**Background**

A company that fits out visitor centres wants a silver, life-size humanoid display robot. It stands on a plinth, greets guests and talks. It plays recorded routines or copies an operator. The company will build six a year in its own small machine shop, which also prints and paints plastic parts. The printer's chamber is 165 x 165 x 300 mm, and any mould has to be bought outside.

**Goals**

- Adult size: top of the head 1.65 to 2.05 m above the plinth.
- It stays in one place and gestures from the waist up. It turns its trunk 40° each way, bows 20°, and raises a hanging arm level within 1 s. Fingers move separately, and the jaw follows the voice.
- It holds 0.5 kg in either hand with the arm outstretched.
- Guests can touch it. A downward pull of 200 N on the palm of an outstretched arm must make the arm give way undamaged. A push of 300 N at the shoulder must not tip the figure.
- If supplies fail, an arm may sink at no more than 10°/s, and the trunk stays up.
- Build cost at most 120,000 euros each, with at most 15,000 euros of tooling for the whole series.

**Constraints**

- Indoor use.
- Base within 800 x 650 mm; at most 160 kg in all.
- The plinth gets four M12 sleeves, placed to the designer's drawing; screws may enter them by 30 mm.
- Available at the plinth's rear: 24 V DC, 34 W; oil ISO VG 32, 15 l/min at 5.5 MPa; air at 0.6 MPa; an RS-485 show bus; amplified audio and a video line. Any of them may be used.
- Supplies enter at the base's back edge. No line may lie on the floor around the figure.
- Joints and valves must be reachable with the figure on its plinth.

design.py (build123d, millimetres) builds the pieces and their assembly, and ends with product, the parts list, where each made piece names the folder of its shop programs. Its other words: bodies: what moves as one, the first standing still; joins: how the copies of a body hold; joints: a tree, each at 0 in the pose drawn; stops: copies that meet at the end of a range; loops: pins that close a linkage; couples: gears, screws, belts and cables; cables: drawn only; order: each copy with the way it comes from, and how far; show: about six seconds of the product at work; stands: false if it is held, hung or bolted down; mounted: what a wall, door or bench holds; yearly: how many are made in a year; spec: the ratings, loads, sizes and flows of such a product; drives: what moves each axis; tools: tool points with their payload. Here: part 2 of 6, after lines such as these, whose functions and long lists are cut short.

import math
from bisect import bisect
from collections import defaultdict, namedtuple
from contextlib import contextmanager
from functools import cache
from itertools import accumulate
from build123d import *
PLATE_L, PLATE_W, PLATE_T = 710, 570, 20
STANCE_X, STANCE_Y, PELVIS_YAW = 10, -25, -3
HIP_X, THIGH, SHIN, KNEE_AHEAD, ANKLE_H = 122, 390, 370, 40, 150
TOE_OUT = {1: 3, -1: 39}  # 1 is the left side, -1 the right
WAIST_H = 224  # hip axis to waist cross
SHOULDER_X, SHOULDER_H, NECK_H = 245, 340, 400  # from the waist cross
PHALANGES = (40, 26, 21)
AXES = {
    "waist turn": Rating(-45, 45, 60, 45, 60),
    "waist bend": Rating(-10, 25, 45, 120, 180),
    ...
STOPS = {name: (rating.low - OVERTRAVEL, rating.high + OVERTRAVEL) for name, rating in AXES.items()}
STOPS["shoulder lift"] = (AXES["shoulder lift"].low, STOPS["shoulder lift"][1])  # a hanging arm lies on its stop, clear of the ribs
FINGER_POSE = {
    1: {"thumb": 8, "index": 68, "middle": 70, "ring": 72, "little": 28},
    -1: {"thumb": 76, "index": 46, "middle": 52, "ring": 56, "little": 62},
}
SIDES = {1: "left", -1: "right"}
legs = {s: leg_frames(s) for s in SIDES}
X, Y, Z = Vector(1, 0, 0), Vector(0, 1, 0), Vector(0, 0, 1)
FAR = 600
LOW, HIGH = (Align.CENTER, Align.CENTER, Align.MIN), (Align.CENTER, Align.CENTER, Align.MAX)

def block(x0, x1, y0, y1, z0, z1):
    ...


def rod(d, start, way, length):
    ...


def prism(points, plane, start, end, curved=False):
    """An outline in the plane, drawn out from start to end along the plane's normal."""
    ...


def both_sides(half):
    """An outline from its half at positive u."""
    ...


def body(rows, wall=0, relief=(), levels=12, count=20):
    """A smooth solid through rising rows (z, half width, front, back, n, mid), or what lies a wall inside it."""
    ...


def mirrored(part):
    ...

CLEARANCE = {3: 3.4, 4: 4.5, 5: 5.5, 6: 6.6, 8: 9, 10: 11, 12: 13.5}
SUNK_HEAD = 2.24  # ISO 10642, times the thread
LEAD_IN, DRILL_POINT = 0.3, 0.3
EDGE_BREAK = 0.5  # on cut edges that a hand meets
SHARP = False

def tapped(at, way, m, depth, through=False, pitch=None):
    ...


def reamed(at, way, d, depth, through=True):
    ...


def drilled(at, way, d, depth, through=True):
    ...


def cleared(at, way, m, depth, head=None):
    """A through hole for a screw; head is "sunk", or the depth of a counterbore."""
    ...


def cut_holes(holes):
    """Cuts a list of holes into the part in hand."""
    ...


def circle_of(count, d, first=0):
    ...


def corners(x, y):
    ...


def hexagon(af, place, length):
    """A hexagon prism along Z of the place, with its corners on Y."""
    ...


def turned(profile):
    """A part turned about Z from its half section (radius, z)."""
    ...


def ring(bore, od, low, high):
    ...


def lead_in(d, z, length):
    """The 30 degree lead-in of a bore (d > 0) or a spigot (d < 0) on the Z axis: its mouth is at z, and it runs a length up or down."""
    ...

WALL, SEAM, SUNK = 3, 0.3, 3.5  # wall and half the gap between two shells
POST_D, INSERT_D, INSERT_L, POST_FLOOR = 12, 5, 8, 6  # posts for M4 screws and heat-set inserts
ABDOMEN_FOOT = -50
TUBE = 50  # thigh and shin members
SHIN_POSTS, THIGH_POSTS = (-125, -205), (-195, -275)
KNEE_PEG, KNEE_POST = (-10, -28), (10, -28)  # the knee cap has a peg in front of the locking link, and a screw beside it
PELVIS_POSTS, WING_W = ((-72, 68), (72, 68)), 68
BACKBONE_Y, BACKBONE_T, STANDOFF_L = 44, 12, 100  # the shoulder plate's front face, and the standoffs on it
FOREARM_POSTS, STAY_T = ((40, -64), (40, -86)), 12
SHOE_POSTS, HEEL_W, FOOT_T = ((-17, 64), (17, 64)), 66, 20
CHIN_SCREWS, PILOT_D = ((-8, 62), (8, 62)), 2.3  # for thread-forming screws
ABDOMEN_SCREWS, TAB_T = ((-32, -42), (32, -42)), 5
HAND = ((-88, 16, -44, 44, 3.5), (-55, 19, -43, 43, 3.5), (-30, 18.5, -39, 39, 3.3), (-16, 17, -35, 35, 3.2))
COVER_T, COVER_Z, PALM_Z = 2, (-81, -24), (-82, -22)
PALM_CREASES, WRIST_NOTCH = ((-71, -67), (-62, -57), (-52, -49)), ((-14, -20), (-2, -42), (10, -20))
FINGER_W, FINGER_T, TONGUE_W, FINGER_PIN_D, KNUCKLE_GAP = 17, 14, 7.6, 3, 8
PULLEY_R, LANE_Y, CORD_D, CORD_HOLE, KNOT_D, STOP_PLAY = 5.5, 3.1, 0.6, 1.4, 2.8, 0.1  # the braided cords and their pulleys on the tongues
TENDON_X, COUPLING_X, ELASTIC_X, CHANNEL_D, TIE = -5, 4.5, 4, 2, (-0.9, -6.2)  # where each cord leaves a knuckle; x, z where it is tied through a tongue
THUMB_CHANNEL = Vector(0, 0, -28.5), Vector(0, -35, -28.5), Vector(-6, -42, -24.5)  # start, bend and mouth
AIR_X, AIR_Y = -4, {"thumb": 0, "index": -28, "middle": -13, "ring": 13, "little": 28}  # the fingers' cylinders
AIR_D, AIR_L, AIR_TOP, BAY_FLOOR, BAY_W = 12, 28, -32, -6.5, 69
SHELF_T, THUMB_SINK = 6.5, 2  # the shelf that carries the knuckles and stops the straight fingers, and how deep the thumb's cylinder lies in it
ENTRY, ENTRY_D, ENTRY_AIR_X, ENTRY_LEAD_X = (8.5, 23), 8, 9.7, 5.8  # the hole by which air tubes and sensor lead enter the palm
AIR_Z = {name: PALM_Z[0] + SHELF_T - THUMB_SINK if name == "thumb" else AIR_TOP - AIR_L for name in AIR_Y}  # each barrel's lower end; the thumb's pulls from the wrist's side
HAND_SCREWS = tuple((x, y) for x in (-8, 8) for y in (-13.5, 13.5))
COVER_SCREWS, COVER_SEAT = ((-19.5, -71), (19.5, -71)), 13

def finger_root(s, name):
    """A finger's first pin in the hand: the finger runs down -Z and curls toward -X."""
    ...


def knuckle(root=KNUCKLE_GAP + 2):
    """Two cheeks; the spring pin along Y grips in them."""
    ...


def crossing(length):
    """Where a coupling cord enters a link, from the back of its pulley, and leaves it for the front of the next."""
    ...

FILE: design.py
def phalanx(length, base=False, tip=False):
    """The square heel of its tongue meets the floor of the knuckle when the joint is straight."""
    pulley, back = rod(2 * PULLEY_R - CORD_D, (0, -FINGER_W, 0), Y, FAR), ELASTIC_X - 1
    with BuildPart() as link:
        with BuildSketch(Plane.XY.offset(-KNUCKLE_GAP)):
            RectangleRounded(FINGER_T, FINGER_W, 4)
        extrude(amount=KNUCKLE_GAP - length - (0 if tip else FINGER_T / 2))
        if tip:
            fillet(link.edges().group_by(Axis.Z)[0], 3.5)
        else:
            add(knuckle(length).moved(Pos(Z=-length)), mode=Mode.INTERSECT)
        with BuildSketch(Plane.XZ):
            Circle(FINGER_T / 2)
            Rectangle(FINGER_T, KNUCKLE_GAP, align=(Align.CENTER, Align.MAX))
            Rectangle(FINGER_T / 2, KNUCKLE_GAP - STOP_PLAY, align=(Align.MIN, Align.MIN))
            Circle(FINGER_PIN_D / 2 + 0.15, mode=Mode.SUBTRACT)
        extrude(amount=TONGUE_W / 2, both=True)
        kept = [pulley & block(-FAR, 0, -2, 2, -FAR, back - 0.5), rod(2 * back, (0, -2, 0), Y, 4), block(0, back, -2, 2, -FAR, 0)]
        add(block(-FAR, FAR, -1, 1, -KNUCKLE_GAP, FAR).cut(*kept), mode=Mode.SUBTRACT)
        add([rod(CORD_HOLE, (TIE[0], 0, TIE[1]), -Y, FAR), rod(KNOT_D, (TIE[0], -2.2, TIE[1]), -Y, FAR), rod(CHANNEL_D - 0.2, (ELASTIC_X, 0, 1 - KNUCKLE_GAP), -Z, length)], mode=Mode.SUBTRACT)
        if not tip:
            start, end = crossing(length)
            way = (end - start).normalized()
            add(block(-FAR, FAR, LANE_Y - CORD_HOLE / 2, FAR, -KNUCKLE_GAP, FAR).cut(pulley), mode=Mode.SUBTRACT)
            add(rod(CORD_HOLE, start - way, way, (end - start).length + 2), mode=Mode.SUBTRACT)
        if base:
            floor = KNUCKLE_GAP - length
            add([rod(CORD_HOLE, (COUPLING_X, LANE_Y, floor - 1), Z, 5), rod(KNOT_D, (COUPLING_X - 0.5, LANE_Y - 1, floor + 4), Y, FAR)], mode=Mode.SUBTRACT)
    return link.part


@cache
def make_finger_base():
    return phalanx(PHALANGES[0], base=True)


@cache
def make_finger_middle():
    return phalanx(PHALANGES[1])


@cache
def make_finger_tip():
    return phalanx(PHALANGES[2], tip=True)


def thumb_mount(grown=0):
    return block(-FINGER_T / 2 - grown, FINGER_T / 2 + grown, -FINGER_W / 2 - grown, 30, KNUCKLE_GAP - grown, 17 + grown).moved(finger_root(1, "thumb"))


@cache
def make_left_palm():
    low, high = PALM_Z
    start, bend, mouth = THUMB_CHANNEL
    with BuildPart() as palm:
        add(body(HAND, COVER_T + 0.3))
        add(block(-FAR, FAR, -FAR, FAR, low, high), mode=Mode.INTERSECT)
        add([thumb_mount() & block(-FAR, FAR, -FAR, -28, -FAR, high - 1), *(knuckle().moved(finger_root(1, name)) for name in FINGER_POSE[1])])
        bay = block(BAY_FLOOR, FAR, -BAY_W / 2, BAY_W / 2, low + SHELF_T, AIR_TOP + 0.2).cut(*(rod(7, (BAY_FLOOR, y, z), X, COVER_SEAT - BAY_FLOOR) for y, z in COVER_SCREWS))
        add([bay, block(BAY_FLOOR, FAR, -3, 3, AIR_TOP, start.Z + 2.5), block(AIR_X, FAR, -AIR_D / 2 - 0.1, AIR_D / 2 + 0.1, AIR_Z["thumb"] - 0.1, AIR_TOP)], mode=Mode.SUBTRACT)
        add([rod(AIR_D + 0.2, (AIR_X, y, AIR_Z[name] - 0.1), Z, AIR_L + 0.2) for name, y in AIR_Y.items()], mode=Mode.SUBTRACT)
        add([rod(PILOT_D, (COVER_SEAT + 1, y, z), -X, 11) for y, z in COVER_SCREWS], mode=Mode.SUBTRACT)
        add([rod(INSERT_D, (x, y, high + 1), -Z, INSERT_L + 1) for x, y in HAND_SCREWS], mode=Mode.SUBTRACT)
        add([rod(3, start, -Y, start.Y - bend.Y + 1), rod(4, bend, mouth - bend, 14), rod(ENTRY_D, (*ENTRY, high + 1), -Z, 12)], mode=Mode.SUBTRACT)
        cords = [(TENDON_X, 0, CHANNEL_D), (ELASTIC_X, 0, CHANNEL_D - 0.2), *((COUPLING_X, s * LANE_Y, CORD_HOLE) for s in SIDES)]
        add([rod(d, (x, y, KNUCKLE_GAP - 1), Z, 13 if name == "thumb" else SHELF_T + 2).moved(finger_root(1, name)) for name in AIR_Y for x, y, d in cords], mode=Mode.SUBTRACT)
    return palm.part


def hand_cover(back):
    """The back has two screw posts, and a post that holds each cylinder in its bed."""
    posts = [*(rod(8, (COVER_SEAT, y, z), X, FAR) for y, z in COVER_SCREWS), *(rod(5, (AIR_X + AIR_D / 2, y, AIR_Z[name] + AIR_L / 2 - 1), X, FAR) for name, y in AIR_Y.items())]
    with BuildPart() as cover:
        add(body(HAND))
        if not back:
            add([block(-FAR, -10, -36, 36, *crease) for crease in PALM_CREASES], mode=Mode.SUBTRACT)
            add(body(HAND, 1))
        add(block(*((SEAM, FAR) if back else (-FAR, -SEAM)), -FAR, FAR, *COVER_Z), mode=Mode.INTERSECT)
        add(body(HAND, COVER_T + 0.2).cut(*posts), mode=Mode.SUBTRACT)
        add([block(-FAR, 8, -FAR, -27, -42, FAR), prism(WRIST_NOTCH, Plane.YZ, -FAR, 0)], mode=Mode.SUBTRACT)
        if back:
            add([rod(3.2, (0, y, z), X, FAR).fuse(rod(5.8, (COVER_SEAT + 1.6, y, z), X, FAR)) for y, z in COVER_SCREWS], mode=Mode.SUBTRACT)
    return cover.part


@cache
def make_left_palm_cover():
    return hand_cover(back=False)


@cache
def make_left_hand_back():
    return hand_cover(back=True)


def make_right_palm():
    return mirrored(make_left_palm())


def make_right_palm_cover():
    return mirrored(make_left_palm_cover())


def make_right_hand_back():
    return mirrored(make_left_hand_back())


# ---------------------------------------------------------------- vane actuators
# At 5.5 MPa a vane gives 5.5 * width * (bore ** 2 - hub ** 2) / 8 N mm: 79, 41, 22 and 10 N m, of which its seals take about an eighth.
# The needles run on the hardened journals. The hub's shoulders, ground to suit the chamber, locate the shaft between the chamber's ends.
# The chamber is round and fine-bored. A barrier on two dowels, bedded in retaining compound, fills all that the vane doesn't sweep: its flanks are the stops,
# and it covers the ports, whose oil reaches the flanks through two channels in its back. A rubber cord seals it on the hub.
# A PTFE cap seals the vane's tip and ends; the rubber U under it only presses it on. The chamber's edges stay sharp, as a chamfer would pass oil; the vane goes in under a shim.
# The output face is z = 0, the ports lie on both sides of +Y.
Vane = namedtuple("Vane", "od bore hub journal bearing bearing_od bearing_w cap register recess circle af hub_t screw washer blade key pin channel cord groove port sensor ears")
LARGE = Vane(78, 56, 29, 25, "HK2516", 32, 16, 12, 59, 1, 68, 19, 12, 8, 32, 8, 8, 6, 3, 5, 6.5, 50, 46, 54)
SMALL = Vane(58, 38, 20, 17, "HK1712", 23, 12, 14, 41, 4, 48, 12, 14, 6, 16, 6, 6.5, 4, 2, 3, 4, 65, 36, 29.5)
ACTUATORS = {"Shoulder": (LARGE, 50), "Elbow": (LARGE, 26), "Twist": (SMALL, 30), "Wrist": (SMALL, 14)}  # family, vane width
BARRIERS = {"Waist": ("Shoulder", "waist turn"), "Swing": ("Shoulder", "shoulder swing"), "Lift": ("Shoulder", "shoulder lift"), "Elbow": ("Elbow", "elbow"), "Twist": ("Twist", "arm twist"), "Wrist": ("Wrist", "forearm twist")}  # actuator, axis
BARRIER_PINS = {"Shoulder": 60, "Elbow": 35, "Twist": 40, "Wrist": 24}  # their lengths
PIN_BEARING, PIN_DEEP, BARRIER_PLAY, CHANNEL_W, CHANNEL_END_D = 30, 6, 0.05, 4, 20
PILOTS = {"Twist": 13}
LAND, LAND_PLAY, END_PLAY, HUB_GAP = 6, 0.1, 0.03, 1
FLANGE_GAP = 0.2  # a cap seats on its spigot's face alone, which shuts the chamber; its flange stands clear of the housing
HEX_PLAY = 0.1  # across the flats of a shaft's hexagon, until its hub is pinched
CORD, GLAND_W, GLAND_D, GLAND_LIP = 1.5, 2, 1.2, 2.5  # O-rings and their grooves
SEAL_LEAD_IN, JOURNAL_LEAD_IN = 1, (0.5, 1.4)  # where an O-ring enters a register, and where a journal enters an O-ring
VANE_GAP, BARRIER_GAP, KEY_END, CORD_SQUEEZE = 0.1, 0.1, 3, 0.12
SEAL_T, SEAL_H, SEAL_GROOVE_W, SEAL_ROOM, SEAL_FOOT = 1.5, 1.8, 2.2, 3, 0.3  # the vane's rubber U and its groove
SEAL_CAP_H, SEAL_CAP_R, SEAL_CAP_PLAY = 1.5, 1, 0.04
SPOT_FACE = (11, 0.8)  # the flat seat of a banjo's bonded seal
CAP_SINK, WASHER_T = 4.5, {LARGE: 5, SMALL: 4}
FOOT_Y, FOOT_W, FOOT_SCREWS, FOOT_Z = 44, 48, 17, -40
ELBOW_FOOT_Y, ELBOW_SCREWS_Y, ELBOW_SCREWS_GAP = 54, 46, 12
DOWEL_D, DOWEL_L, DOWEL_DEEP, DOWEL_FIT, DOWEL_X = 4, 12, 7, 0.02, 23  # tight in the seat, free in the housing
DOWEL_SLOT_Z, DOWEL_SLOT_PLAY = FOOT_Z - FOOT_SCREWS, 3  # a foot's second dowel stands in a slot that points at the first
FIN_Y, SENSOR_H, SENSOR_EAR_T, SENSOR_ROOM, LEAD_SLOT_W = 46, 11, 4, 37, 7
MAGNET_D, MAGNET_H, HOLDER_D, HOLDER_H, HOLDER_SPIGOT = 6, 3, 12, 6, 8  # the holder keeps the magnet clear of the steel shaft
SEAT_PRESS = 0.03  # R6 seats for the needle cups
CLAMP_SCREW_DEEP, FOOT_CLAMP_Z, FIN_CLAMP_Z = 9.5, -92, -35  # the tapped holes for hose clamps


def chamber(kind):
    """Top and floor of the chamber, the rear bearing's inner face, and the housing's back."""
    v, width = ACTUATORS[kind]
    top = -v.bearing_w - LAND
    seat = top - width - LAND
    return top, top - width, seat, seat - v.bearing_w - v.recess


def tail(kind):
    """Where the shaft and its rear bearing end, and the sensor begins."""
    return chamber(kind)[3] + ACTUATORS[kind][0].recess


def ports(kind):
    """M5 ports on both sides of the barrier's middle, each in a spot face."""
    v = ACTUATORS[kind][0]
    top, floor, _, _ = chamber(kind)
    ways = [Vector(s * math.sin(math.radians(v.port)), math.cos(math.radians(v.port))) for s in SIDES]
    return [tapped(way * v.od / 2 + Z * (top + floor) / 2, -way, 5, (v.od - v.bore) / 2 + 0.6, through=True)._replace(head=SPOT_FACE) for way in ways]


def port_seat(port):
    return port.at + port.way * SPOT_FACE[1]


def dowel_holes(spots, way, tight):
    return [reamed(spot, way, DOWEL_D + (-DOWEL_FIT if tight else DOWEL_FIT), DOWEL_DEEP, through=False) for spot in spots]


def barrier_pins(v, z):
    return [Vector(0, (v.bore + v.hub) / 4, z).rotate(Axis.Z, s * PIN_BEARING) for s in SIDES]


def barrier_pin_holes(v, wall, way, tight):
    """The holes for the barrier's dowels in one of the chamber's ends."""
    return [reamed(spot, way, v.pin + (-DOWEL_FIT if tight else DOWEL_FIT), PIN_DEEP, through=False)._replace(head=SHARP) for spot in barrier_pins(v, wall)]


def sensor_screws(kind):
    """Where the sensor's two screws enter the housing."""
    v = ACTUATORS[kind][0]
    return [Vector(s * v.ears / 2, 0, chamber(kind)[3] if v is LARGE else tail(kind)) for s in SIDES]


def housing_holes(kind):
    v, back = ACTUATORS[kind][0], chamber(kind)[3]
    bolts, holes = circle_of(4, v.circle, 45), [*ports(kind), *(tapped(at, Z, 3, 7) for at in sensor_screws(kind)), *barrier_pin_holes(v, chamber(kind)[1], -Z, tight=True)]
    holes += [tapped(at, -Y, 4, CLAMP_SCREW_DEEP) for owner, at in (("Shoulder", (0, FOOT_Y, FOOT_CLAMP_Z)), ("Wrist", (0, FIN_Y, FIN_CLAMP_Z))) if kind == owner]
    if v is SMALL:
        holes += [*(cleared((x, y, -v.cap), -Z, 4, -back - v.cap) for x, y in bolts), *(tapped((x, y, -v.cap), -Z, 3, 8) for x, y in circle_of(4, v.circle))]
        holes += dowel_holes([(s * DOWEL_X, 0, back) for s in SIDES], Z, tight=False)
        return holes + [cleared((STAY_T / 2, y, -z - FOREARM_HUB), -X, 4, STAY_T) for y, z in FOREARM_POSTS if kind == "Wrist"]
    holes += [tapped((x, y, -v.cap), -Z, 4, 10) for x, y in bolts]
    if kind == "Elbow":
        return holes + [tapped((s * FOOT_W / 2, ELBOW_SCREWS_Y, -ELBOW_FACE + k * ELBOW_SCREWS_GAP / 2), -s * X, 5, 13) for s in SIDES for k in SIDES]
    holes += dowel_holes([(0, FOOT_Y, FOOT_Z + FOOT_SCREWS)], -Y, tight=False)
    return holes + [tapped((x, FOOT_Y, FOOT_Z + z), -Y, 4, 12) for x, z in corners(FOOT_SCREWS, FOOT_SCREWS)]


def barrier_seal_y(v, d):
    """The middle of the barrier's cord, or of its groove, from its diameter."""
    return v.hub / 2 + (1 - CORD_SQUEEZE) * v.cord - d / 2


def shaft_gland(v, wall, way):
    """The O-ring's groove in the land beyond one of the chamber's ends: root diameter, lower z, width."""
    return v.journal + 2 * GLAND_D, wall + way * (GLAND_LIP + GLAND_W / 2) - GLAND_W / 2, GLAND_W


def housing(kind):
    v = ACTUATORS[kind][0]
    top, floor, seat, back = chamber(kind)
    width, reach = {"Shoulder": (FOOT_W, FOOT_Y), "Elbow": (FOOT_W, ELBOW_FOOT_Y), "Wrist": (STAY_T, FIN_Y)}.get(kind, (0, 0))
    with BuildPart() as case:
        with BuildSketch(Plane.XY.offset(back)) as outline:
            Circle(v.od / 2)
            if width:
                Rectangle(width, reach, align=(Align.CENTER, Align.MIN))
                fillet(outline.vertices().filter_by(lambda p: 0 < p.Y < reach - 1 and abs(abs(p.X) - width / 2) < 0.01), 6.5 if kind == "Wrist" else 8.5)
                fillet(outline.vertices().group_by(Axis.Y)[-1], 2 * EDGE_BREAK)
        extrude(amount=-back - v.cap)
        chamfer(case.edges().filter_by(Plane.XY), EDGE_BREAK)
        if kind == "Shoulder":
            with BuildSketch(Plane.XZ.offset(-FOOT_Y)):
                with Locations((0, DOWEL_SLOT_Z)):
                    SlotCenterToCenter(DOWEL_SLOT_PLAY, DOWEL_D + DOWEL_FIT, rotation=90)
            extrude(amount=DOWEL_DEEP, mode=Mode.SUBTRACT)
            chamfer(case.faces().sort_by(Axis.Y)[-1].inner_wires()[0].edges(), LEAD_IN)
        bores = [(v.register, top, -top - v.cap), (v.bore, floor, top - floor), (v.journal + LAND_PLAY, seat, LAND), shaft_gland(v, floor, -1), (v.bearing_od - SEAT_PRESS, back, seat - back)]
        add([rod(d, (0, 0, z), Z, length) for d, z, length in bores], mode=Mode.SUBTRACT)
        if v is SMALL:
            add([rod(v.sensor, (0, 0, back), Z, v.recess), block(-LEAD_SLOT_W / 2, LEAD_SLOT_W / 2, -FAR, 0, back, back + v.recess)], mode=Mode.SUBTRACT)
        add([lead_in(v.register, -v.cap, -SEAL_LEAD_IN), lead_in(v.bearing_od - SEAT_PRESS, sensor_screws(kind)[0].Z, 2 * LEAD_IN)], mode=Mode.SUBTRACT)
        cut_holes(housing_holes(kind))
    return case.part


def clocking(name):
    """How far the hub is set round on the shaft's hexagon, so that the vane sweeps the side away from the ports."""
    return 60 * round((AXES[name].low + AXES[name].high) / 120)


def vane_stops(size):
    """The vane's angles from -Y at the barrier's two flanks."""
    name = BARRIERS[size][1]
    return [angle - clocking(name) for angle in STOPS[name]]


def channels(size):
    """The two channels in a barrier's back, each from its port past a flank: the radius of their middle line, and their angles from +X."""
    v, (low, high) = ACTUATORS[BARRIERS[size][0]][0], vane_stops(size)
    return v.bore / 2 - v.channel + CHANNEL_END_D / 2, [(90 + v.port, 270 + low), (90 - v.port, high - 90)]


def barrier_holes(size):
    v, width = ACTUATORS[BARRIERS[size][0]]
    return [reamed(spot, -Z, v.pin + DOWEL_FIT, width - END_PLAY) for spot in barrier_pins(v, (width - END_PLAY) / 2)]


def barrier(size):
    """It is the same on both faces, and is turned over for the other hand."""
    (v, width), (low, high), (radius, spans) = ACTUATORS[BARRIERS[size][0]], vane_stops(size), channels(size)
    with BuildPart() as sector:
        with BuildSketch():
            Circle((v.bore - BARRIER_PLAY) / 2)
            Polygon((0, 0), *(Vector(0, -v.od).rotate(Axis.Z, angle) for angle in (low, (low + high) / 2, high)), align=None, mode=Mode.SUBTRACT)
            for angle in (low, high):
                Rectangle(v.blade, v.bore, rotation=angle, align=(Align.CENTER, Align.MAX), mode=Mode.SUBTRACT)
            Circle(v.hub / 2 + BARRIER_GAP, mode=Mode.SUBTRACT)
            with Locations((0, barrier_seal_y(v, v.groove))):
                Circle(v.groove / 2, mode=Mode.SUBTRACT)
        extrude(amount=(width - END_PLAY) / 2, both=True)
        for start, end in spans:
            with BuildSketch():
                with BuildLine(mode=Mode.PRIVATE) as middle:
                    CenterArc((0, 0), radius, min(start, end), abs(end - start))
                SlotArc(middle.edge(), CHANNEL_END_D)
            extrude(amount=CHANNEL_W / 2, both=True, mode=Mode.SUBTRACT)
        cut_holes(barrier_holes(size))
    return sector.part


def cap_holes(v):
    """A large cap's own four screws; in a small cap, the four long ones that mount the whole actuator."""
    return [cleared((x, y, 0), -Z, 4, v.cap, CAP_SINK) for x, y in circle_of(4, v.circle, 45)]


SMALL_CAP_HOLES = [cleared((x, y, 0), -Z, 3, SMALL.cap, CAP_SINK) for x, y in circle_of(4, SMALL.circle)]  # its own four


def cap_profile(v):
    """Outside from the spigot's face up, and inside from the output face down."""
    rim, spigot, low = v.od / 2, (v.register - 0.04) / 2, -v.bearing_w - LAND
    outside = [(spigot - LEAD_IN, low), (spigot, low + LEAD_IN), (spigot, FLANGE_GAP - v.cap), (rim, FLANGE_GAP - v.cap), (rim, -0.5), (rim - 0.5, 0)]
    seat, land = (v.bearing_od - SEAT_PRESS) / 2, (v.journal + LAND_PLAY) / 2
    return outside, [(seat + LEAD_IN, 0), (seat, -LEAD_IN), (seat, -v.bearing_w), (land, -v.bearing_w), (land, low)]


def cap_glands(v):
    """The O-rings' grooves on the spigot and in the land."""
    low = -v.bearing_w - LAND
    return (v.register - 2 * GLAND_D, low + 1, GLAND_W), shaft_gland(v, low, 1)


def cap_pin_holes(v):
    return barrier_pin_holes(v, -v.bearing_w - LAND, Z, tight=False)


def end_cap(v):
    (root, z, width), (inner_root, inner_z, _) = cap_glands(v)
    with BuildPart() as cap:
        add(turned(sum(cap_profile(v), [])))
        add([ring(root, v.od, z, z + width), rod(inner_root, (0, 0, inner_z), Z, width)], mode=Mode.SUBTRACT)
        cut_holes(cap_holes(v) + cap_pin_holes(v) + (SMALL_CAP_HOLES if v is SMALL else []))
    return cap.part


def hub_seat(kind):
    """The shoulder on which a hub is drawn up."""
    return HUB_GAP + PILOTS.get(kind, 0)


def shaft_outline(kind):
    """From the tail up: rear journal, hub, front journal, and the blank of the hexagon."""
    v = ACTUATORS[kind][0]
    top, floor, _, _ = chamber(kind)
    journal, hub, seat, corner = (v.journal - 0.01) / 2, v.hub / 2, hub_seat(kind), round(v.af * 0.57, 1)
    tip = seat + v.hub_t - 0.5
    low, high, (inward, along) = floor + END_PLAY, top - END_PLAY, JOURNAL_LEAD_IN
    rear = [(journal - inward, tail(kind)), (journal, tail(kind) + along), (journal, low), (hub, low)]
    return [*rear, (hub, high), (journal, high), (journal, seat - along), (journal - inward, seat), (corner, seat), (corner, tip - 1.5), (v.af / 2 - LEAD_IN, tip)]


def shaft_holes(kind):
    v = ACTUATORS[kind][0]
    return [tapped((0, 0, shaft_outline(kind)[-1][1]), -Z, v.screw, 2 * v.screw + 1), drilled((0, 0, tail(kind)), Z, HOLDER_SPIGOT, HOLDER_H + 1, through=False)]


def vane_shaft(kind):
    v, width = ACTUATORS[kind]
    outline = shaft_outline(kind)
    with BuildPart() as shaft:
        add(turned([(0, outline[0][1]), *outline, (0, outline[-1][1])]))
        add(rod(v.hub, (0, 0, hub_seat(kind)), Z, v.hub_t).cut(hexagon(v.af - HEX_PLAY, Pos(), FAR)), mode=Mode.SUBTRACT)
        with BuildSketch(Plane.XZ.offset(v.hub / 2 - v.key)):
            with Locations((0, chamber(kind)[1] + width / 2)):
                SlotOverall(width - 2 * KEY_END, v.blade, rotation=90)
        extrude(amount=v.key, mode=Mode.SUBTRACT)
        cut_holes(shaft_holes(kind))
    return shaft.part


def vane_core(kind):
    """What the seal's groove leaves of the blade: its reach from the axis, and its width."""
    v, width = ACTUATORS[kind]
    return v.bore / 2 - SEAL_ROOM, width - 2 * SEAL_ROOM


def vane(kind):
    """The blade sweeps the chamber; its root sits in the shaft's keyway."""
    v, width = ACTUATORS[kind]
    reach, core = vane_core(kind)
    with BuildPart() as blade:
        with BuildSketch(Plane.XZ.offset(v.hub / 2)):
            Rectangle(v.blade, width - 2 * VANE_GAP)
        extrude(amount=v.bore / 2)
        Cylinder(v.bore / 2 - VANE_GAP, width, mode=Mode.INTERSECT)
        with BuildSketch(Plane.YZ):
            Rectangle(v.bore, width, align=(Align.MAX, Align.CENTER))
            Rectangle(reach, core, align=(Align.MAX, Align.CENTER), mode=Mode.SUBTRACT)
        extrude(amount=SEAL_GROOVE_W / 2, both=True, mode=Mode.SUBTRACT)
        with BuildSketch(Plane.XZ.offset(v.hub / 2)):
            SlotOverall(width - 2 * KEY_END - 0.04, v.blade - 0.04, rotation=90)
        extrude(amount=-v.key)
    return blade.part


def vane_seal(kind):
    """A U of rubber sheet at its free size; the cap squeezes it by a sixth."""
    reach, core = vane_core(kind)
    foot = ACTUATORS[kind][0].hub / 2 - SEAL_FOOT
    with BuildPart() as seal:
        with BuildSketch(Plane.YZ) as outline:
            with Locations((-foot, 0)):
                Rectangle(reach + SEAL_H - foot, core + 2 * SEAL_H, align=(Align.MAX, Align.CENTER))
                fillet(outline.vertices().group_by(Axis.X)[0], SEAL_CAP_R + SEAL_H - (SEAL_ROOM - SEAL_CAP_H))
                Rectangle(reach - foot, core, align=(Align.MAX, Align.CENTER), mode=Mode.SUBTRACT)
        extrude(amount=SEAL_T / 2, both=True)
    return seal.part


def seal_cap(kind):
    """A U of PTFE that fills the groove's width; its tip beds in on the bore."""
    (v, width), (reach, core), thick = ACTUATORS[kind], vane_core(kind), SEAL_GROOVE_W - SEAL_CAP_PLAY
    tip, rubber = round(math.sqrt(v.bore**2 - thick**2) / 2, 2), SEAL_ROOM - SEAL_CAP_H
    with BuildPart() as cap:
        with BuildSketch(Plane.YZ):
            with Locations((-v.hub / 2, 0)):
                Rectangle(tip - v.hub / 2, width, align=(Align.MAX, Align.CENTER))
            RectangleRounded(2 * (reach + rubber), core + 2 * rubber, SEAL_CAP_R, mode=Mode.SUBTRACT)
        extrude(amount=thick / 2, both=True)
    return cap.part


HOLDER_R, SPIGOT_R = HOLDER_D / 2, (HOLDER_SPIGOT - 0.04) / 2
HOLDER_OUTLINE = [(HOLDER_R - LEAD_IN, -HOLDER_H), (HOLDER_R, LEAD_IN - HOLDER_H), (HOLDER_R, 0), (SPIGOT_R, 0), (SPIGOT_R, HOLDER_H - LEAD_IN), (SPIGOT_R - LEAD_IN, HOLDER_H)]
MAGNET_SEAT = MAGNET_D + 0.1


@cache
def make_magnet_holder():
    with BuildPart() as holder:
        add(turned([(0, -HOLDER_H), *HOLDER_OUTLINE, (0, HOLDER_H)]))
        with Locations((0, 0, -HOLDER_H)):
            Cylinder(MAGNET_SEAT / 2, MAGNET_H, align=LOW, mode=Mode.SUBTRACT)
    return holder.part


def washer_profile(v):
    r, t, bore, sink = v.washer / 2, WASHER_T[v], CLEARANCE[v.screw] / 2, round(SUNK_HEAD * v.screw + 0.1, 1) / 2
    return [(r - LEAD_IN, 0), (r, LEAD_IN), (r, t - LEAD_IN), (r - LEAD_IN, t)], [(sink, t), (bore, t - sink + bore), (bore, 0)]


@cache
def make_shoulder_housing():
    return housing("Shoulder")


@cache
def make_shoulder_shaft():
    return vane_shaft("Shoulder")


@cache
def make_shoulder_vane():
    return vane("Shoulder")


@cache
def make_shoulder_vane_seal():
    return vane_seal("Shoulder")

@cache
def make_shoulder_seal_cap():
    return seal_cap("Shoulder")


@cache
def make_elbow_housing():
    return housing("Elbow")


@cache
def make_elbow_shaft():
    return vane_shaft("Elbow")


@cache
def make_elbow_vane():
    return vane("Elbow")


@cache
def make_elbow_vane_seal():
    return vane_seal("Elbow")


@cache
def make_elbow_seal_cap():
    return seal_cap("Elbow")


@cache
def make_twist_housing():
    return housing("Twist")


@cache
def make_twist_shaft():
    return vane_shaft("Twist")


@cache
def make_twist_vane():
    return vane("Twist")


@cache
def make_twist_vane_seal():
    return vane_seal("Twist")


@cache
def make_twist_seal_cap():
    return seal_cap("Twist")


@cache
def make_wrist_housing():
    return housing("Wrist")


@cache
def make_wrist_shaft():
    return vane_shaft("Wrist")


@cache
def make_wrist_vane():
    return vane("Wrist")


@cache
def make_wrist_vane_seal():
    return vane_seal("Wrist")


@cache
def make_wrist_seal_cap():
    return seal_cap("Wrist")


@cache
def make_waist_barrier():
    return barrier("Waist")


@cache
def make_swing_barrier():
    return barrier("Swing")


@cache
def make_lift_barrier():
    return barrier("Lift")


@cache
def make_elbow_barrier():
    return barrier("Elbow")


@cache
def make_twist_barrier():
    return barrier("Twist")


@cache
def make_wrist_barrier():
    return barrier("Wrist")


@cache
def make_large_cap():
    return end_cap(LARGE)


@cache
def make_large_washer():
    return turned(sum(washer_profile(LARGE), []))


@cache
def make_small_cap():
    return end_cap(SMALL)


@cache
def make_small_washer():
    return turned(sum(washer_profile(SMALL), []))


# ---------------------------------------------------------------- floor plate and legs
RAIL_W, RAIL_H, RAIL_SCREWS = 45, 20, (-300, 0, 300)
PLATE_BREAK = 1  # on the edges of both faces, round the ducts and slots too
ANCHOR_Y = (-165, 53)  # an M12 anchor screw under the toe and the heel of each shoe
FOOT_OUTLINE, FOOT_BOLTS = (32, -125, 38), [(x, y) for x in (-18, 18) for y in (-112, 15)]  # half width, toe, heel
SERVICE_Y, SERVICE_W, SERVICE_D = (-44, -74), 52, 24  # the lines rise through a slot in the plate and two holes in each foot
DUCT_X, DUCT_W, DUCT_H, DUCT_R = 40, 40, 14, 50  # a duct in the plate's underside leads them from the back edge to each foot
WINDOW, EDGE_T, WINDOW_R = (56, 32), 10, 4  # under the rail it widens for the fittings' nuts
SERVICE_PITCH, SERVICE_THREAD, SERVICE_FINE = 28, 14, 1.5  # two bulkhead fittings in the back edge at each duct
TUBE_WALL, TUBE_R, TUBE_PAST = 5, 10, 18  # cold-formed hollow section EN 10219, with its round corners outside and in
TANG_W, TANG_T, TANG_NECK, TANG_ROOT_R, TANG_BOSS = 36, 28, 24, 5.5, (24, 39.4)  # only a tang's bosses come near the tube's flats
KNEE_NECK, KNEE_FLANGE_T, PLUG_W, PLUG_R, PLUG_L = 26, 6, 38.5, 7, 20
PIVOT_D, PIVOT_L = 16, 50.4
LINK_L, LINK_W, LUG_X, LUG_T, LUG_Y, LUG_D = 150, 16, 5, 10, 40, 18
HIP_ROD_D, HIP_ROD_PAST, HIP_FLAT = 22, 10, 24  # the hip's link is a round rod
LINK_PIN_D, LINK_PIN_SEAT = 10, 2.2  # ISO 7379 shoulder screws lock the links without slip
HIP_BLOCK_H, HIP_SCREWS, HIP_LUG_Z, FOOT_LUG_Z, KNEE_LUG_Z = 54, 15, 39, 95, 75
# Joint caps: diameter, height, diameter of the raised centre
JOINT_CAPS = {"Hip": (106, 18, 60), "Knee": (66, 36, 36), "Ankle": (54, 22, 30)}


def on_plate(s, x, y):
    at = (legs[s].foot * Pos(x, y)).position
    return round(at.X, 2), round(at.Y, 2)


FOOT_SCREW_HOLES = {s: [cleared((*on_plate(s, x, y), 0), Z, 10, PLATE_T, "sunk") for x, y in FOOT_BOLTS] for s in SIDES}
RAIL_SCREW_HOLES = [cleared((x, (PLATE_W - RAIL_W) / 2, 0), Z, 6, PLATE_T, "sunk") for x in RAIL_SCREWS]
ANCHOR_HOLES = [cleared((*on_plate(s, 0, y), PLATE_T), -Z, 12, PLATE_T, "sunk") for s in SIDES for y in ANCHOR_Y]
SERVICE_HOLES = {(s, k): tapped((s * DUCT_X + k * SERVICE_PITCH / 2, PLATE_W / 2, PLATE_T / 2), -Y, SERVICE_THREAD, EDGE_T, through=True, pitch=SERVICE_FINE) for s in SIDES for k in SIDES}
PLATE_HOLES = [*sum(FOOT_SCREW_HOLES.values(), []), *RAIL_SCREW_HOLES, *ANCHOR_HOLES, *SERVICE_HOLES.values()]
WINDOW_Y = PLATE_W / 2 - EDGE_T - WINDOW[1] / 2


def duct(s):
    """The corners of a duct's middle line, from the slot under a foot to its window."""
    x, y = on_plate(s, 0, sum(SERVICE_Y) / 2)
    return (x, y), (s * DUCT_X, y), (s * DUCT_X, WINDOW_Y)


def make_floor_plate():
    with BuildPart() as plate:
        with BuildSketch():
            RectangleRounded(PLATE_L, PLATE_W, 3)
            for s in SIDES:
                with Locations(duct(s)[0]):
                    SlotCenterToCenter(SERVICE_Y[0] - SERVICE_Y[1], SERVICE_W, rotation=90 + PELVIS_YAW + s * TOE_OUT[s], mode=Mode.SUBTRACT)
                with Locations(duct(s)[-1]):
                    RectangleRounded(*WINDOW, WINDOW_R, mode=Mode.SUBTRACT)
        extrude(amount=PLATE_T)
        for s in SIDES:
            with BuildSketch():
                with BuildLine():
                    FilletPolyline(*duct(s), radius=DUCT_R)
                trace(line_width=DUCT_W)
            extrude(amount=DUCT_H, dir=Z, mode=Mode.SUBTRACT)
        levels = plate.faces().filter_by(Axis.Z).group_by(Axis.Z)
        chamfer((levels[0] + levels[-1]).edges(), PLATE_BREAK)
        roofs = plate.edges().filter_by_position(Axis.Z, DUCT_H - 0.1, DUCT_H + 0.1).filter_by(Plane.XY)
        above = plate.faces().filter_by(lambda face: face.bounding_box().max.Z > DUCT_H + 1).edges()
        chamfer([edge for edge in roofs if edge in above], EDGE_BREAK)
        cut_holes(PLATE_HOLES)
    return plate.part


RAIL_HOLES = [tapped((x, 0, 0), Z, 6, 12) for x in RAIL_SCREWS]


def make_rail():
    with BuildPart() as rail:
        Box(PLATE_L, RAIL_W, RAIL_H, align=LOW)
        chamfer(rail.edges().filter_by(Plane.XY), EDGE_BREAK)
        cut_holes(RAIL_HOLES)
    return rail.part


def side_view(width, corners_yz, eye_at=None, rounds=(), radius=TANG_ROOT_R, x=None):
    """An outline in YZ with an optional round end (y, z, d), rounded at some corners and drawn out along X from x."""
    with BuildPart() as part:
        with BuildSketch(Plane.YZ.offset(-width / 2 if x is None else x)) as side:
            Polygon(*corners_yz, align=None)
            if eye_at:
                with Locations(eye_at[:2]):
                    Circle(eye_at[2] / 2)
            fillet(side.vertices().filter_by(lambda p: any(math.dist((p.X, p.Y), spot) < 0.01 for spot in rounds)), radius)
        extrude(amount=width)
    return part.part


def tang(z, way, neck=TANG_NECK):
    """The round-ended tongue that enters a leg tube; its pin lies at z and its root toward way."""
    half, base, root, (boss_d, boss_w) = TANG_T / 2, TANG_T / 2 + TANG_ROOT_R + 1, z + way * neck, TANG_BOSS
    outline = both_sides([(half, z), (half, root), (base, root), (base, root + way * 5)])
    return side_view(TANG_W, outline[::way], (0, z, TANG_T), [(s * half, root) for s in SIDES]) + rod(boss_d, (-boss_w / 2, 0, z), X, boss_w)


def tang_hole(z):
    return reamed((TANG_BOSS[1] / 2, 0, z), -X, PIVOT_D, TANG_BOSS[1])


def lug(side, z):
    """An eye for a locking link, on the front (-1) or back (1) of a leg member."""
    face, low, high = side * TUBE / 2, z - LUG_D / 2, z + LUG_D / 2
    outline = [(0, low - 6), (face, low - 6), (face, low), (side * LUG_Y, low), (side * LUG_Y, high), (face, high), (face, high + 6), (0, high + 6)]
    return side_view(LUG_T, outline[::side], (side * LUG_Y, z, LUG_D), [(face, low), (face, high)], x=LUG_X)


FOOT_HOLES = [
    tang_hole(ANKLE_H),
    reamed((LUG_X + LUG_T, LUG_Y, FOOT_LUG_Z), -X, LINK_PIN_D, LUG_T),
    *(tapped((x, y, 0), Z, 10, FOOT_T, through=True) if y < -TUBE / 2 else tapped((x, y, 0), Z, 10, 18) for x, y in FOOT_BOLTS),
    *(cleared((x, TUBE / 2, z), -Y, 4, TUBE) for x, z in SHOE_POSTS),
    *(drilled((0, y, 0), Z, SERVICE_D, FOOT_T)._replace(head=SERVICE_D + 3.0) for y in SERVICE_Y),
]


@cache
def make_foot_block():
    half, toe, heel = FOOT_OUTLINE
    with BuildPart() as foot:
        add(block(-half, half, toe, heel, 0, FOOT_T))
        post = both_sides([(heel, 0), (heel, FOOT_T), (TUBE / 2, FOOT_T), (TUBE / 2, ANKLE_H - TANG_NECK)])
        add([side_view(TUBE, post, rounds=[(s * TUBE / 2, FOOT_T) for s in SIDES]), tang(ANKLE_H, -1), lug(1, FOOT_LUG_Z)])
        cut_holes(FOOT_HOLES)
    return foot.part


HIP_HOLES = [
    tang_hole(0),
    reamed((LUG_X + LUG_T, -LUG_Y, HIP_LUG_Z), -X, LINK_PIN_D, LUG_T),
    *(tapped((x, y, HIP_BLOCK_H), -Z, 8, 16) for x, y in corners(HIP_SCREWS, HIP_SCREWS)),
]


@cache
def make_hip_block():
    with BuildPart() as hip:
        add(block(-TUBE / 2, TUBE / 2, -TUBE / 2, TUBE / 2, TANG_NECK, HIP_BLOCK_H))
        add([tang(0, 1), lug(-1, HIP_LUG_Z)])
        cut_holes(HIP_HOLES)
    return hip.part


KNEE_HOLES = [tang_hole(0)]


@cache
def make_knee_tang():
    """Its flange butts on the thigh tube and is welded all round; the plug only centres it."""
    with BuildPart() as knee:
        with BuildSketch(Plane.XY.offset(KNEE_NECK)):
            RectangleRounded(TUBE, TUBE, TUBE_R)
        extrude(amount=KNEE_FLANGE_T)
        with BuildSketch(Plane.XY.offset(KNEE_NECK + KNEE_FLANGE_T)):
            RectangleRounded(PLUG_W, PLUG_W, PLUG_R)
        extrude(amount=PLUG_L)
        add(tang(0, 1, KNEE_NECK))
        cut_holes(KNEE_HOLES)
    return knee.part


def tube_holes(pivots, screws):
    return [*(reamed((TUBE / 2, 0, z), -X, PIVOT_D, TUBE) for z in pivots), *(cleared((x, TUBE / 2, z), -Y, 4, TUBE) for x, z in screws)]


THIGH_ENDS, THIGH_HOLES = (KNEE_NECK + KNEE_FLANGE_T - THIGH, TUBE_PAST), tube_holes([0], [(0, z) for z in THIGH_POSTS])
SHIN_CLAMP = (0, -TUBE / 2, -270)  # the screw of a hose or cable clamp
SHIN_ENDS, SHIN_HOLES = (-SHIN - TUBE_PAST, TUBE_PAST), [tapped(SHIN_CLAMP, Y, 4, TUBE_WALL, through=True), *tube_holes([0, -SHIN], [*((0, z) for z in SHIN_POSTS), KNEE_PEG, KNEE_POST])]


def leg_tube(ends, holes):
    with BuildPart() as tube:
        with BuildSketch(Plane.XY.offset(ends[0])):
            RectangleRounded(TUBE, TUBE, TUBE_R)
            RectangleRounded(TUBE - 2 * TUBE_WALL, TUBE - 2 * TUBE_WALL, TUBE_R - TUBE_WALL, mode=Mode.SUBTRACT)
        extrude(amount=ends[1] - ends[0])
        cut_holes(holes)
    return tube.part


@cache
def make_thigh_tube():
    return leg_tube(THIGH_ENDS, THIGH_HOLES)


@cache
def make_shin_tube():
    return leg_tube(SHIN_ENDS, SHIN_HOLES)


@cache
def make_link_lug():
    """Welded to a leg tube along its straight edge."""
    with BuildPart() as eye:
        with BuildSketch():
            with Locations((0, TUBE / 2 - LUG_Y)):
                Rectangle(LUG_D, LUG_Y - TUBE / 2, align=(Align.CENTER, Align.MIN))
            Circle(LUG_D / 2)
        extrude(amount=LUG_T)
        cut_holes(LUG_HOLES)
    return eye.part


LUG_HOLES = [reamed((0, 0, LUG_T), -Z, LINK_PIN_D, LUG_T)]
LINK_HOLES = [tapped((x, 0, LINK_W), -Z, 8, LINK_W, through=True)._replace(head=(LINK_PIN_D, LINK_PIN_SEAT)) for x in (0, LINK_L)]


@cache
def make_locking_link():
    with BuildPart() as link:
        with BuildSketch():
            with Locations((LINK_L / 2, 0)):
                SlotCenterToCenter(LINK_L, LINK_W)
        extrude(amount=LINK_W)
        cut_holes(LINK_HOLES)
    return link.part


HIP_ROD_ENDS = (-HIP_ROD_PAST, LINK_L + HIP_ROD_PAST)
HIP_ROD_OUTLINE = [(HIP_ROD_D / 2 - 1, HIP_ROD_ENDS[0]), (HIP_ROD_D / 2, HIP_ROD_ENDS[0] + 1), (HIP_ROD_D / 2, HIP_ROD_ENDS[1] - 1), (HIP_ROD_D / 2 - 1, HIP_ROD_ENDS[1])]
HIP_LINK_HOLES = [tapped((LINK_W / 2, 0, z), -X, 8, (LINK_W + HIP_ROD_D) / 2, through=True)._replace(head=(LINK_PIN_D, LINK_PIN_SEAT)) for z in (0, LINK_L)]


@cache
def make_hip_link():
    with BuildPart() as link:
        add(turned([(0, HIP_ROD_ENDS[0]), *HIP_ROD_OUTLINE, (0, HIP_ROD_ENDS[1])]))
        add([block(LINK_W / 2, FAR, -FAR, FAR, end - HIP_FLAT, end + HIP_FLAT) for end in HIP_ROD_ENDS], mode=Mode.SUBTRACT)
        cut_holes(HIP_LINK_HOLES)
    return link.part


PIVOT_R = (PIVOT_D - 0.03) / 2
PIVOT_OUTLINE = [(PIVOT_R - 0.5, 0), (PIVOT_R, 0.5), (PIVOT_R, PIVOT_L - 0.5), (PIVOT_R - 0.5, PIVOT_L)]
PIVOT_HOLES = [tapped((0, 0, 0), Z, 6, 16), tapped((0, 0, PIVOT_L), -Z, 6, 16)]


@cache
def make_pivot_pin():
    with BuildPart() as pin:
        add(turned([(0, 0), *PIVOT_OUTLINE, (0, PIVOT_L)]))
        cut_holes(PIVOT_HOLES)
    return pin.part


def disc_outline(d, height, centre):
    """A disc with a bevelled rim and a raised centre."""
    r, rise = d / 2, 3
    return [(r - 0.5, 0), (r, 0.5), (r, height - rise - 6), (r - 2, height - rise - 3), (r - 6, height - rise - 1), (centre / 2 + 2, height - rise), (centre / 2, height)]


def joint_cap_holes(kind):
    height = JOINT_CAPS[kind][1]
    return [cleared((0, 0, height), -Z, 6, height, "sunk")]


def joint_cap(kind):
    with BuildPart() as cap:
        add(turned([(0, 0), *disc_outline(*JOINT_CAPS[kind]), (0, JOINT_CAPS[kind][1])]))
        cut_holes(joint_cap_holes(kind))
    return cap.part


@cache
def make_hip_disc():
    return joint_cap("Hip")


@cache
def make_knee_disc():
    return joint_cap("Knee")


@cache
def make_ankle_disc():
    return joint_cap("Ankle")


# ---------------------------------------------------------------- pelvis, waist and spine
RING_BORE, RING_OD, RING_H, RING_CIRCLES = 80, 165, 22, (97, 148)  # crossed-roller ring RU124X, ten M5 a face
RING_SHOULDERS, RING_RELIEF, RING_PILOT, PILOT_PLAY, RIM_GAP = (114, 134), 1, 3, 0.04, 72  # each seat bears on one race only, and centres it
TABLE_D, TABLE_T, TABLE_TOP = 124, 12, ABDOMEN_FOOT
WAIST_FACE = -86  # the waist actuator's output face, from the cross
# An Oldham coupling inside the ring passes only the torque to the turntable: it takes up 1 sideways and 0.5 in height
OLDHAM_D, OLDHAM_BORE, OLDHAM_T, OLDHAM_FLOAT = 70, 34, 6, 0.5
NOTCH_W, NOTCH_IN, NOTCH_R, DOG_W, DOG_IN = 12, 21.5, 3.2, 11.96, 26
OLDHAM_Z = WAIST_FACE + HUB_GAP + LARGE.hub_t
RING_Z = TABLE_TOP - TABLE_T - RING_H
DECK_Z, DECK_D, DECK_T, DECK_REAR, WING_T = WAIST_H + RING_Z, 170, 12, 78, 25
WELL = (104, 86, 12)  # the waist actuator's room: width, depth, corner
CROSS = (49.9, 41.9, 28)
TRUNNION_D, TRUNNION_L = 12, 28  # hardened pins, pressed into the cross; 3.8 kN on each at most, 29 MPa in its bush
BUSH_OD, BUSH_L, BUSH_FLANGE_D, BUSH_FLANGE_T = 14, 12, 20, 1  # the flanges lie against the cross
EAR_T, EAR_GAP = 11.5, BUSH_FLANGE_T + 0.05
SPINE_W, SPINE_HEAD, SPINE_BRIDGE, SPINE_WAIST = 36, (160, 235), 30, ((-6, 135), (-6, 80))
RAM_LOW, RAM_HIGH, RAM_SEAT, RAM_BALL = (35, -22), (20, 172), 37.5, 20  # y, z of the waist cylinders' balls; their seats' x; half a ball's length
SPINE_SCREWS = [(x, z) for x in (-24, 24) for z in (205, 226)]
SPEAKER_Z, SPEAKER_EARS = 197, 30
SPINE_CLAMP, ARM_CLAMP, HEAD_CLAMP = (6, 100), (31, -172), (-22, 138)  # the screws of the cable clamps
SHOULDER_CLAMP, NECK_CLAMP, CLAMP_THREAD = (142, 274), (22, 274), 7.5
PELVIS_HOSES_Z, SPINE_HOSES_Z, RAM_HOSES, ARMPIT_HOSES = 98, 100, (96, 135), (167, 295)  # the screws of the hose clamps
RAM_HOSES_SLANT = 25  # this clamp leans outward, so that its hoses pass the galleries' banjos in a wide bend

PELVIS_HOLES = [
    *(tapped((x, y, DECK_Z), -Z, 5, DECK_T, through=y < -WING_W / 2 or y > WING_W / 2 and abs(x) > 50) for x, y in circle_of(10, RING_CIRCLES[1])),
    *(cleared((Pos(X=s * HIP_X) * Rot(Z=s * TOE_OUT[s]) * Pos(x, y, HIP_BLOCK_H + WING_T)).position, -Z, 8, WING_T) for s in SIDES for x, y in corners(HIP_SCREWS, HIP_SCREWS)),
    *(cleared((x, DECK_REAR, WAIST_H + WAIST_FACE + FOOT_Z + z), -Y, 4, DECK_REAR - FOOT_Y) for x, z in corners(FOOT_SCREWS, FOOT_SCREWS)),
    *(drilled((x, WING_W / 2, z), -Y, 6.6, WING_W) for x, z in PELVIS_POSTS),
    tapped((0, DECK_REAR, PELVIS_HOSES_Z), -Y, 4, CLAMP_SCREW_DEEP),
]


def make_pelvis_frame():
    width, depth, corner = WELL
    with BuildPart() as deck:
        with BuildSketch(Plane.XY.offset(HIP_BLOCK_H)) as core:
            Rectangle(DECK_D + 20, WING_W)
            with Locations((0, (DECK_REAR - 50) / 2)):
                Rectangle(100, DECK_REAR + 50)
            fillet(core.vertices().filter_by(lambda p: abs(abs(p.X) - 50) + abs(abs(p.Y) - WING_W / 2) < 0.01), 11)
        extrude(amount=DECK_Z - HIP_BLOCK_H)
        with BuildSketch(Plane.XY.offset(DECK_Z - DECK_T)):
            Circle(DECK_D / 2)
        extrude(amount=DECK_T)
        with BuildSketch(Plane.XY.offset(DECK_Z)):
            Circle(DECK_D / 2)
            Circle((RING_OD + PILOT_PLAY) / 2, mode=Mode.SUBTRACT)
            Rectangle(RIM_GAP, DECK_D, align=(Align.CENTER, Align.MIN), mode=Mode.SUBTRACT)
        extrude(amount=RING_PILOT)
        add([rod(RING_SHOULDERS[1], (0, 0, DECK_Z), -Z, RING_RELIEF), lead_in(RING_OD + PILOT_PLAY, DECK_Z + RING_PILOT, -2 * LEAD_IN)], mode=Mode.SUBTRACT)
        with BuildSketch(Plane.XY.offset(HIP_BLOCK_H)):
            Circle(DECK_D / 2)
            split(bisect_by=Plane.XZ.offset(-DECK_REAR))
        extrude(amount=DECK_Z, mode=Mode.INTERSECT)
        with BuildSketch(Plane.XY.offset(HIP_BLOCK_H)):
            SlotCenterToCenter(2 * HIP_X, WING_W)
        extrude(amount=WING_T)
        with BuildSketch():
            with Locations((0, FOOT_Y - depth / 2)):
                RectangleRounded(width, depth, corner)
        extrude(amount=FAR, mode=Mode.SUBTRACT)
        cut_holes(PELVIS_HOLES)
    return deck.part


TABLE_EAR = CROSS[0] / 2 + EAR_GAP
SPINE_EAR = CROSS[1] / 2 + EAR_GAP
TURNTABLE_HOLES = [
    *(cleared((x, y, TABLE_TOP), -Z, 5, TABLE_T, 5.5) for x, y in circle_of(10, RING_CIRCLES[0]) if not 1 < y < 40),  # the ears cover two of the ten
    *(tapped((x, y, TABLE_TOP), -Z, 4, TABLE_T, through=True) for x, y in ABDOMEN_SCREWS),
    *(reamed((s * RAM_SEAT, 0, 0), -s * X, BUSH_OD, EAR_T) for s in SIDES),
    *(tapped((s * RAM_SEAT, *RAM_LOW), -s * X, 8, EAR_T, through=True) for s in SIDES),
]
TABLE_UNDER = OLDHAM_Z + OLDHAM_T + OLDHAM_FLOAT

# A hub is drawn up on its shaft's shoulder by one screw; then it is pinched on the hexagon across a slit, so that it has no play.
# place: its socket's face toward the actuator; slit: the way that the slit runs from the axis; head: the side of the pinch screws' heads, and half: how far the hub reaches there;
# m: their thread; spots: where they cross the slit, out from the axis and along it; round: its rim is a circle
Hub = namedtuple("Hub", "v place slit head half m spots round", defaults=[False])
SLIT_W, SLIT_PAST = 1.5, 12
PINCH = {5: (9, 20, 12), 4: (7, 16, 9.5)}  # thread: from the slit to the head's seat, the screw's length, tapped depth
WAIST_HUB = Hub(LARGE, Pos(Z=WAIST_FACE + HUB_GAP), Y, X, OLDHAM_D / 2, 5, [(27, LARGE.hub_t / 2)], round=True)


def pinch_holes(hub):
    """For each pinch screw, its counterbored hole on one side of the slit and its thread on the other."""
    plane, (seat, _, deep) = Plane(hub.place), PINCH[hub.m]
    through, deep = hub.half < deep + 1, min(deep, hub.half - SLIT_W / 2)
    middles = [plane.origin + hub.slit * out + plane.z_dir * along for out, along in hub.spots]
    return [(cleared(at + hub.head * hub.half, -hub.head, hub.m, hub.half - SLIT_W / 2, hub.half - seat)._replace(through=False), tapped(at - hub.head * SLIT_W / 2, -hub.head, hub.m, deep, through)) for at in middles]


def slit_room(hub):
    """The slit's extent out from the axis and along it. A hub with a screw on each side is split right across, and on into its legs."""
    outs = [out for out, _ in hub.spots]
    if min(outs) < 0:
        return (-FAR, FAR), (-FAR, hub.v.hub_t + SLIT_PAST)
    return (0, FAR), (-1, hub.v.hub_t + 1)


def head_step(hub):
    """On a round hub the rim is cut away outside the screw's head, where the counterbore would leave a feather edge."""
    clear = pinch_holes(hub)[0][0]
    seat = Plane(origin=clear.at + clear.way * clear.head[1], x_dir=hub.slit, z_dir=hub.head)
    return block(0, hub.half, -1.5 * hub.v.hub_t, 1.5 * hub.v.hub_t, 0, clear.head[1]).moved(seat.location)


def cut_hub(hub, slit):
    """Cuts a hub's hexagon socket and, unless the blank before slitting is wanted, its slit and the holes for its pinch screws."""
    plane, (out, along) = Plane(hub.place), slit_room(hub)
    add(hexagon(hub.v.af, hub.place, hub.v.hub_t), mode=Mode.SUBTRACT)
    if slit:
        cut_holes([hole for pair in pinch_holes(hub) for hole in pair])
        if hub.round:
            add(head_step(hub), mode=Mode.SUBTRACT)
        add(block(*out, -SLIT_W / 2, SLIT_W / 2, *along).moved(Plane(origin=plane.origin, x_dir=hub.slit, z_dir=plane.z_dir).location), mode=Mode.SUBTRACT)


def dogs(turn):
    """Two dogs of the Oldham coupling, seen along the axis."""
    with BuildSketch() as pair:
        Circle(OLDHAM_D / 2)
        Rectangle(OLDHAM_D, DOG_W, rotation=turn, mode=Mode.INTERSECT)
        Rectangle(2 * DOG_IN, OLDHAM_D, rotation=turn, mode=Mode.SUBTRACT)
    return pair.sketch


def make_waist_hub(slit=True):
    with BuildPart() as hub:
        with Locations((0, 0, OLDHAM_Z)):
            Cylinder(OLDHAM_D / 2, LARGE.hub_t, align=HIGH)
        with BuildSketch(Plane.XY.offset(OLDHAM_Z)):
            add(dogs(0))
        extrude(amount=OLDHAM_T - OLDHAM_FLOAT)
        cut_hub(WAIST_HUB, slit)
    return hub.part


def make_oldham_disc():
    with BuildPart() as disc:
        with BuildSketch():
            Circle(OLDHAM_D / 2)
            Circle(OLDHAM_BORE / 2, mode=Mode.SUBTRACT)
            with PolarLocations(NOTCH_IN, 4):
                RectangleRounded(OLDHAM_D, NOTCH_W, NOTCH_R, align=(Align.MIN, Align.CENTER), mode=Mode.SUBTRACT)
        extrude(amount=OLDHAM_T)
    return disc.part


def make_turntable():
    with BuildPart() as table:
        with Locations((0, 0, TABLE_TOP)):
            Cylinder(TABLE_D / 2, TABLE_T - RING_RELIEF, align=HIGH)
            Cylinder(RING_SHOULDERS[0] / 2, TABLE_T, align=HIGH)
            Cylinder((RING_BORE - PILOT_PLAY) / 2, TABLE_TOP - TABLE_UNDER, align=HIGH)
        add(lead_in(PILOT_PLAY - RING_BORE, TABLE_UNDER, 2 * LEAD_IN), mode=Mode.SUBTRACT)
        with BuildSketch(Plane.XY.offset(TABLE_UNDER)):
            add(dogs(90))
        extrude(amount=-OLDHAM_T)
        for s in SIDES:
            add([block(*sorted((s * TABLE_EAR, s * RAM_SEAT)), -16, reach, TABLE_TOP, top) for reach, top in ((16, 16), (47, -8))])
        cut_holes(TURNTABLE_HOLES)
    return table.part


CROSS_HOLES = [reamed(way * s * size / 2, -s * way, TRUNNION_D - DOWEL_FIT, size / 2) for way, size in ((X, CROSS[0]), (Y, CROSS[1])) for s in SIDES]


def make_waist_cross():
    with BuildPart() as cross:
        Box(*CROSS)
        cut_holes(CROSS_HOLES)
    return cross.part


SPINE_Y = SPINE_EAR + EAR_T
SPINE_HOLES = [
    *(reamed((0, s * SPINE_Y, 0), -s * Y, BUSH_OD, EAR_T) for s in SIDES),
    *(tapped((s * RAM_SEAT, *RAM_HIGH), -s * X, 8, 14) for s in SIDES),
    *(tapped((x, BACKBONE_Y, z), -Y, 8, 16) for x, z in SPINE_SCREWS),
    *(tapped((s * SPEAKER_EARS, -SPINE_Y, SPEAKER_Z + s * SPEAKER_EARS), Y, 4, 10) for s in SIDES),
    tapped((SPINE_W / 2, *SPINE_CLAMP), -X, 4, CLAMP_THREAD),
    tapped((0, SPINE_Y, SPINE_HOSES_Z), -Y, 4, CLAMP_SCREW_DEEP),
]


def make_spine():
    low, high = SPINE_HEAD
    with BuildPart() as spine:
        with BuildSketch(Plane.YZ) as side:
            Polygon((-SPINE_Y, -16), (-SPINE_EAR, -16), (-SPINE_EAR, SPINE_BRIDGE), (SPINE_EAR, SPINE_BRIDGE), (SPINE_EAR, -16), (SPINE_Y, -16), (SPINE_Y, low - 20), (BACKBONE_Y, low), (BACKBONE_Y, high), (-SPINE_Y, high), (-SPINE_Y, low), *SPINE_WAIST, (-SPINE_Y, SPINE_BRIDGE + 14), align=None)
            fillet(side.vertices().filter_by(lambda p: abs(p.Y - SPINE_BRIDGE) < 0.01 or p.X == SPINE_WAIST[0][0] or p.Y == low - 20), 10.5)
        extrude(amount=RAM_SEAT, both=True)
        add([block(*sorted((s * SPINE_W / 2, s * FAR)), -FAR, FAR, -FAR, low) for s in SIDES], mode=Mode.SUBTRACT)
        cut_holes(SPINE_HOLES)
    return spine.part


SWING_FACE = 66  # from the shoulder's centre in to the swing actuator's output face
NECK_FACE, NECK_BRACKET_T = -41, 14  # the neck actuator's output face, from the neck cross
NECK_SEAT = NECK_H + NECK_FACE + chamber("Wrist")[3]
BACKBONE = ((0, 192), (84, 192), (84, 92), (122, 92), (140, 190), (174, 288), (166, 366), (0, 366))
BACKBONE_WINDOWS, WINDOW_D = ((-78, 304), (78, 304)), 24
MANIFOLD = (48, 48, 90)
MANIFOLD_AT, MANIFOLD_SCREWS = (104, 238), ((-5, 20), (-5, -20))
CARD, CARD_HOLES, CARD_X, CARD_Z, SPACER_L = (62, 82, 1.6), corners(27, 37), (-99, -33, 33, 99), 238, 8
CARD_R, CARD_PLUGS = 2, {"in": (-12, 35), "out": (12, 35), "harness": (0, -34)}
BACKBONE_REAR = BACKBONE_Y + BACKBONE_T


def through_backbone(x, z, m, head=None):
    return cleared((x, BACKBONE_REAR, z), -Y, m, BACKBONE_T, head)


SWING_DOWELS = {s: dowel_holes([(s * (SHOULDER_X - SWING_FACE + FOOT_Z + k * FOOT_SCREWS), BACKBONE_Y, SHOULDER_H) for k in SIDES], Y, tight=True) for s in SIDES}
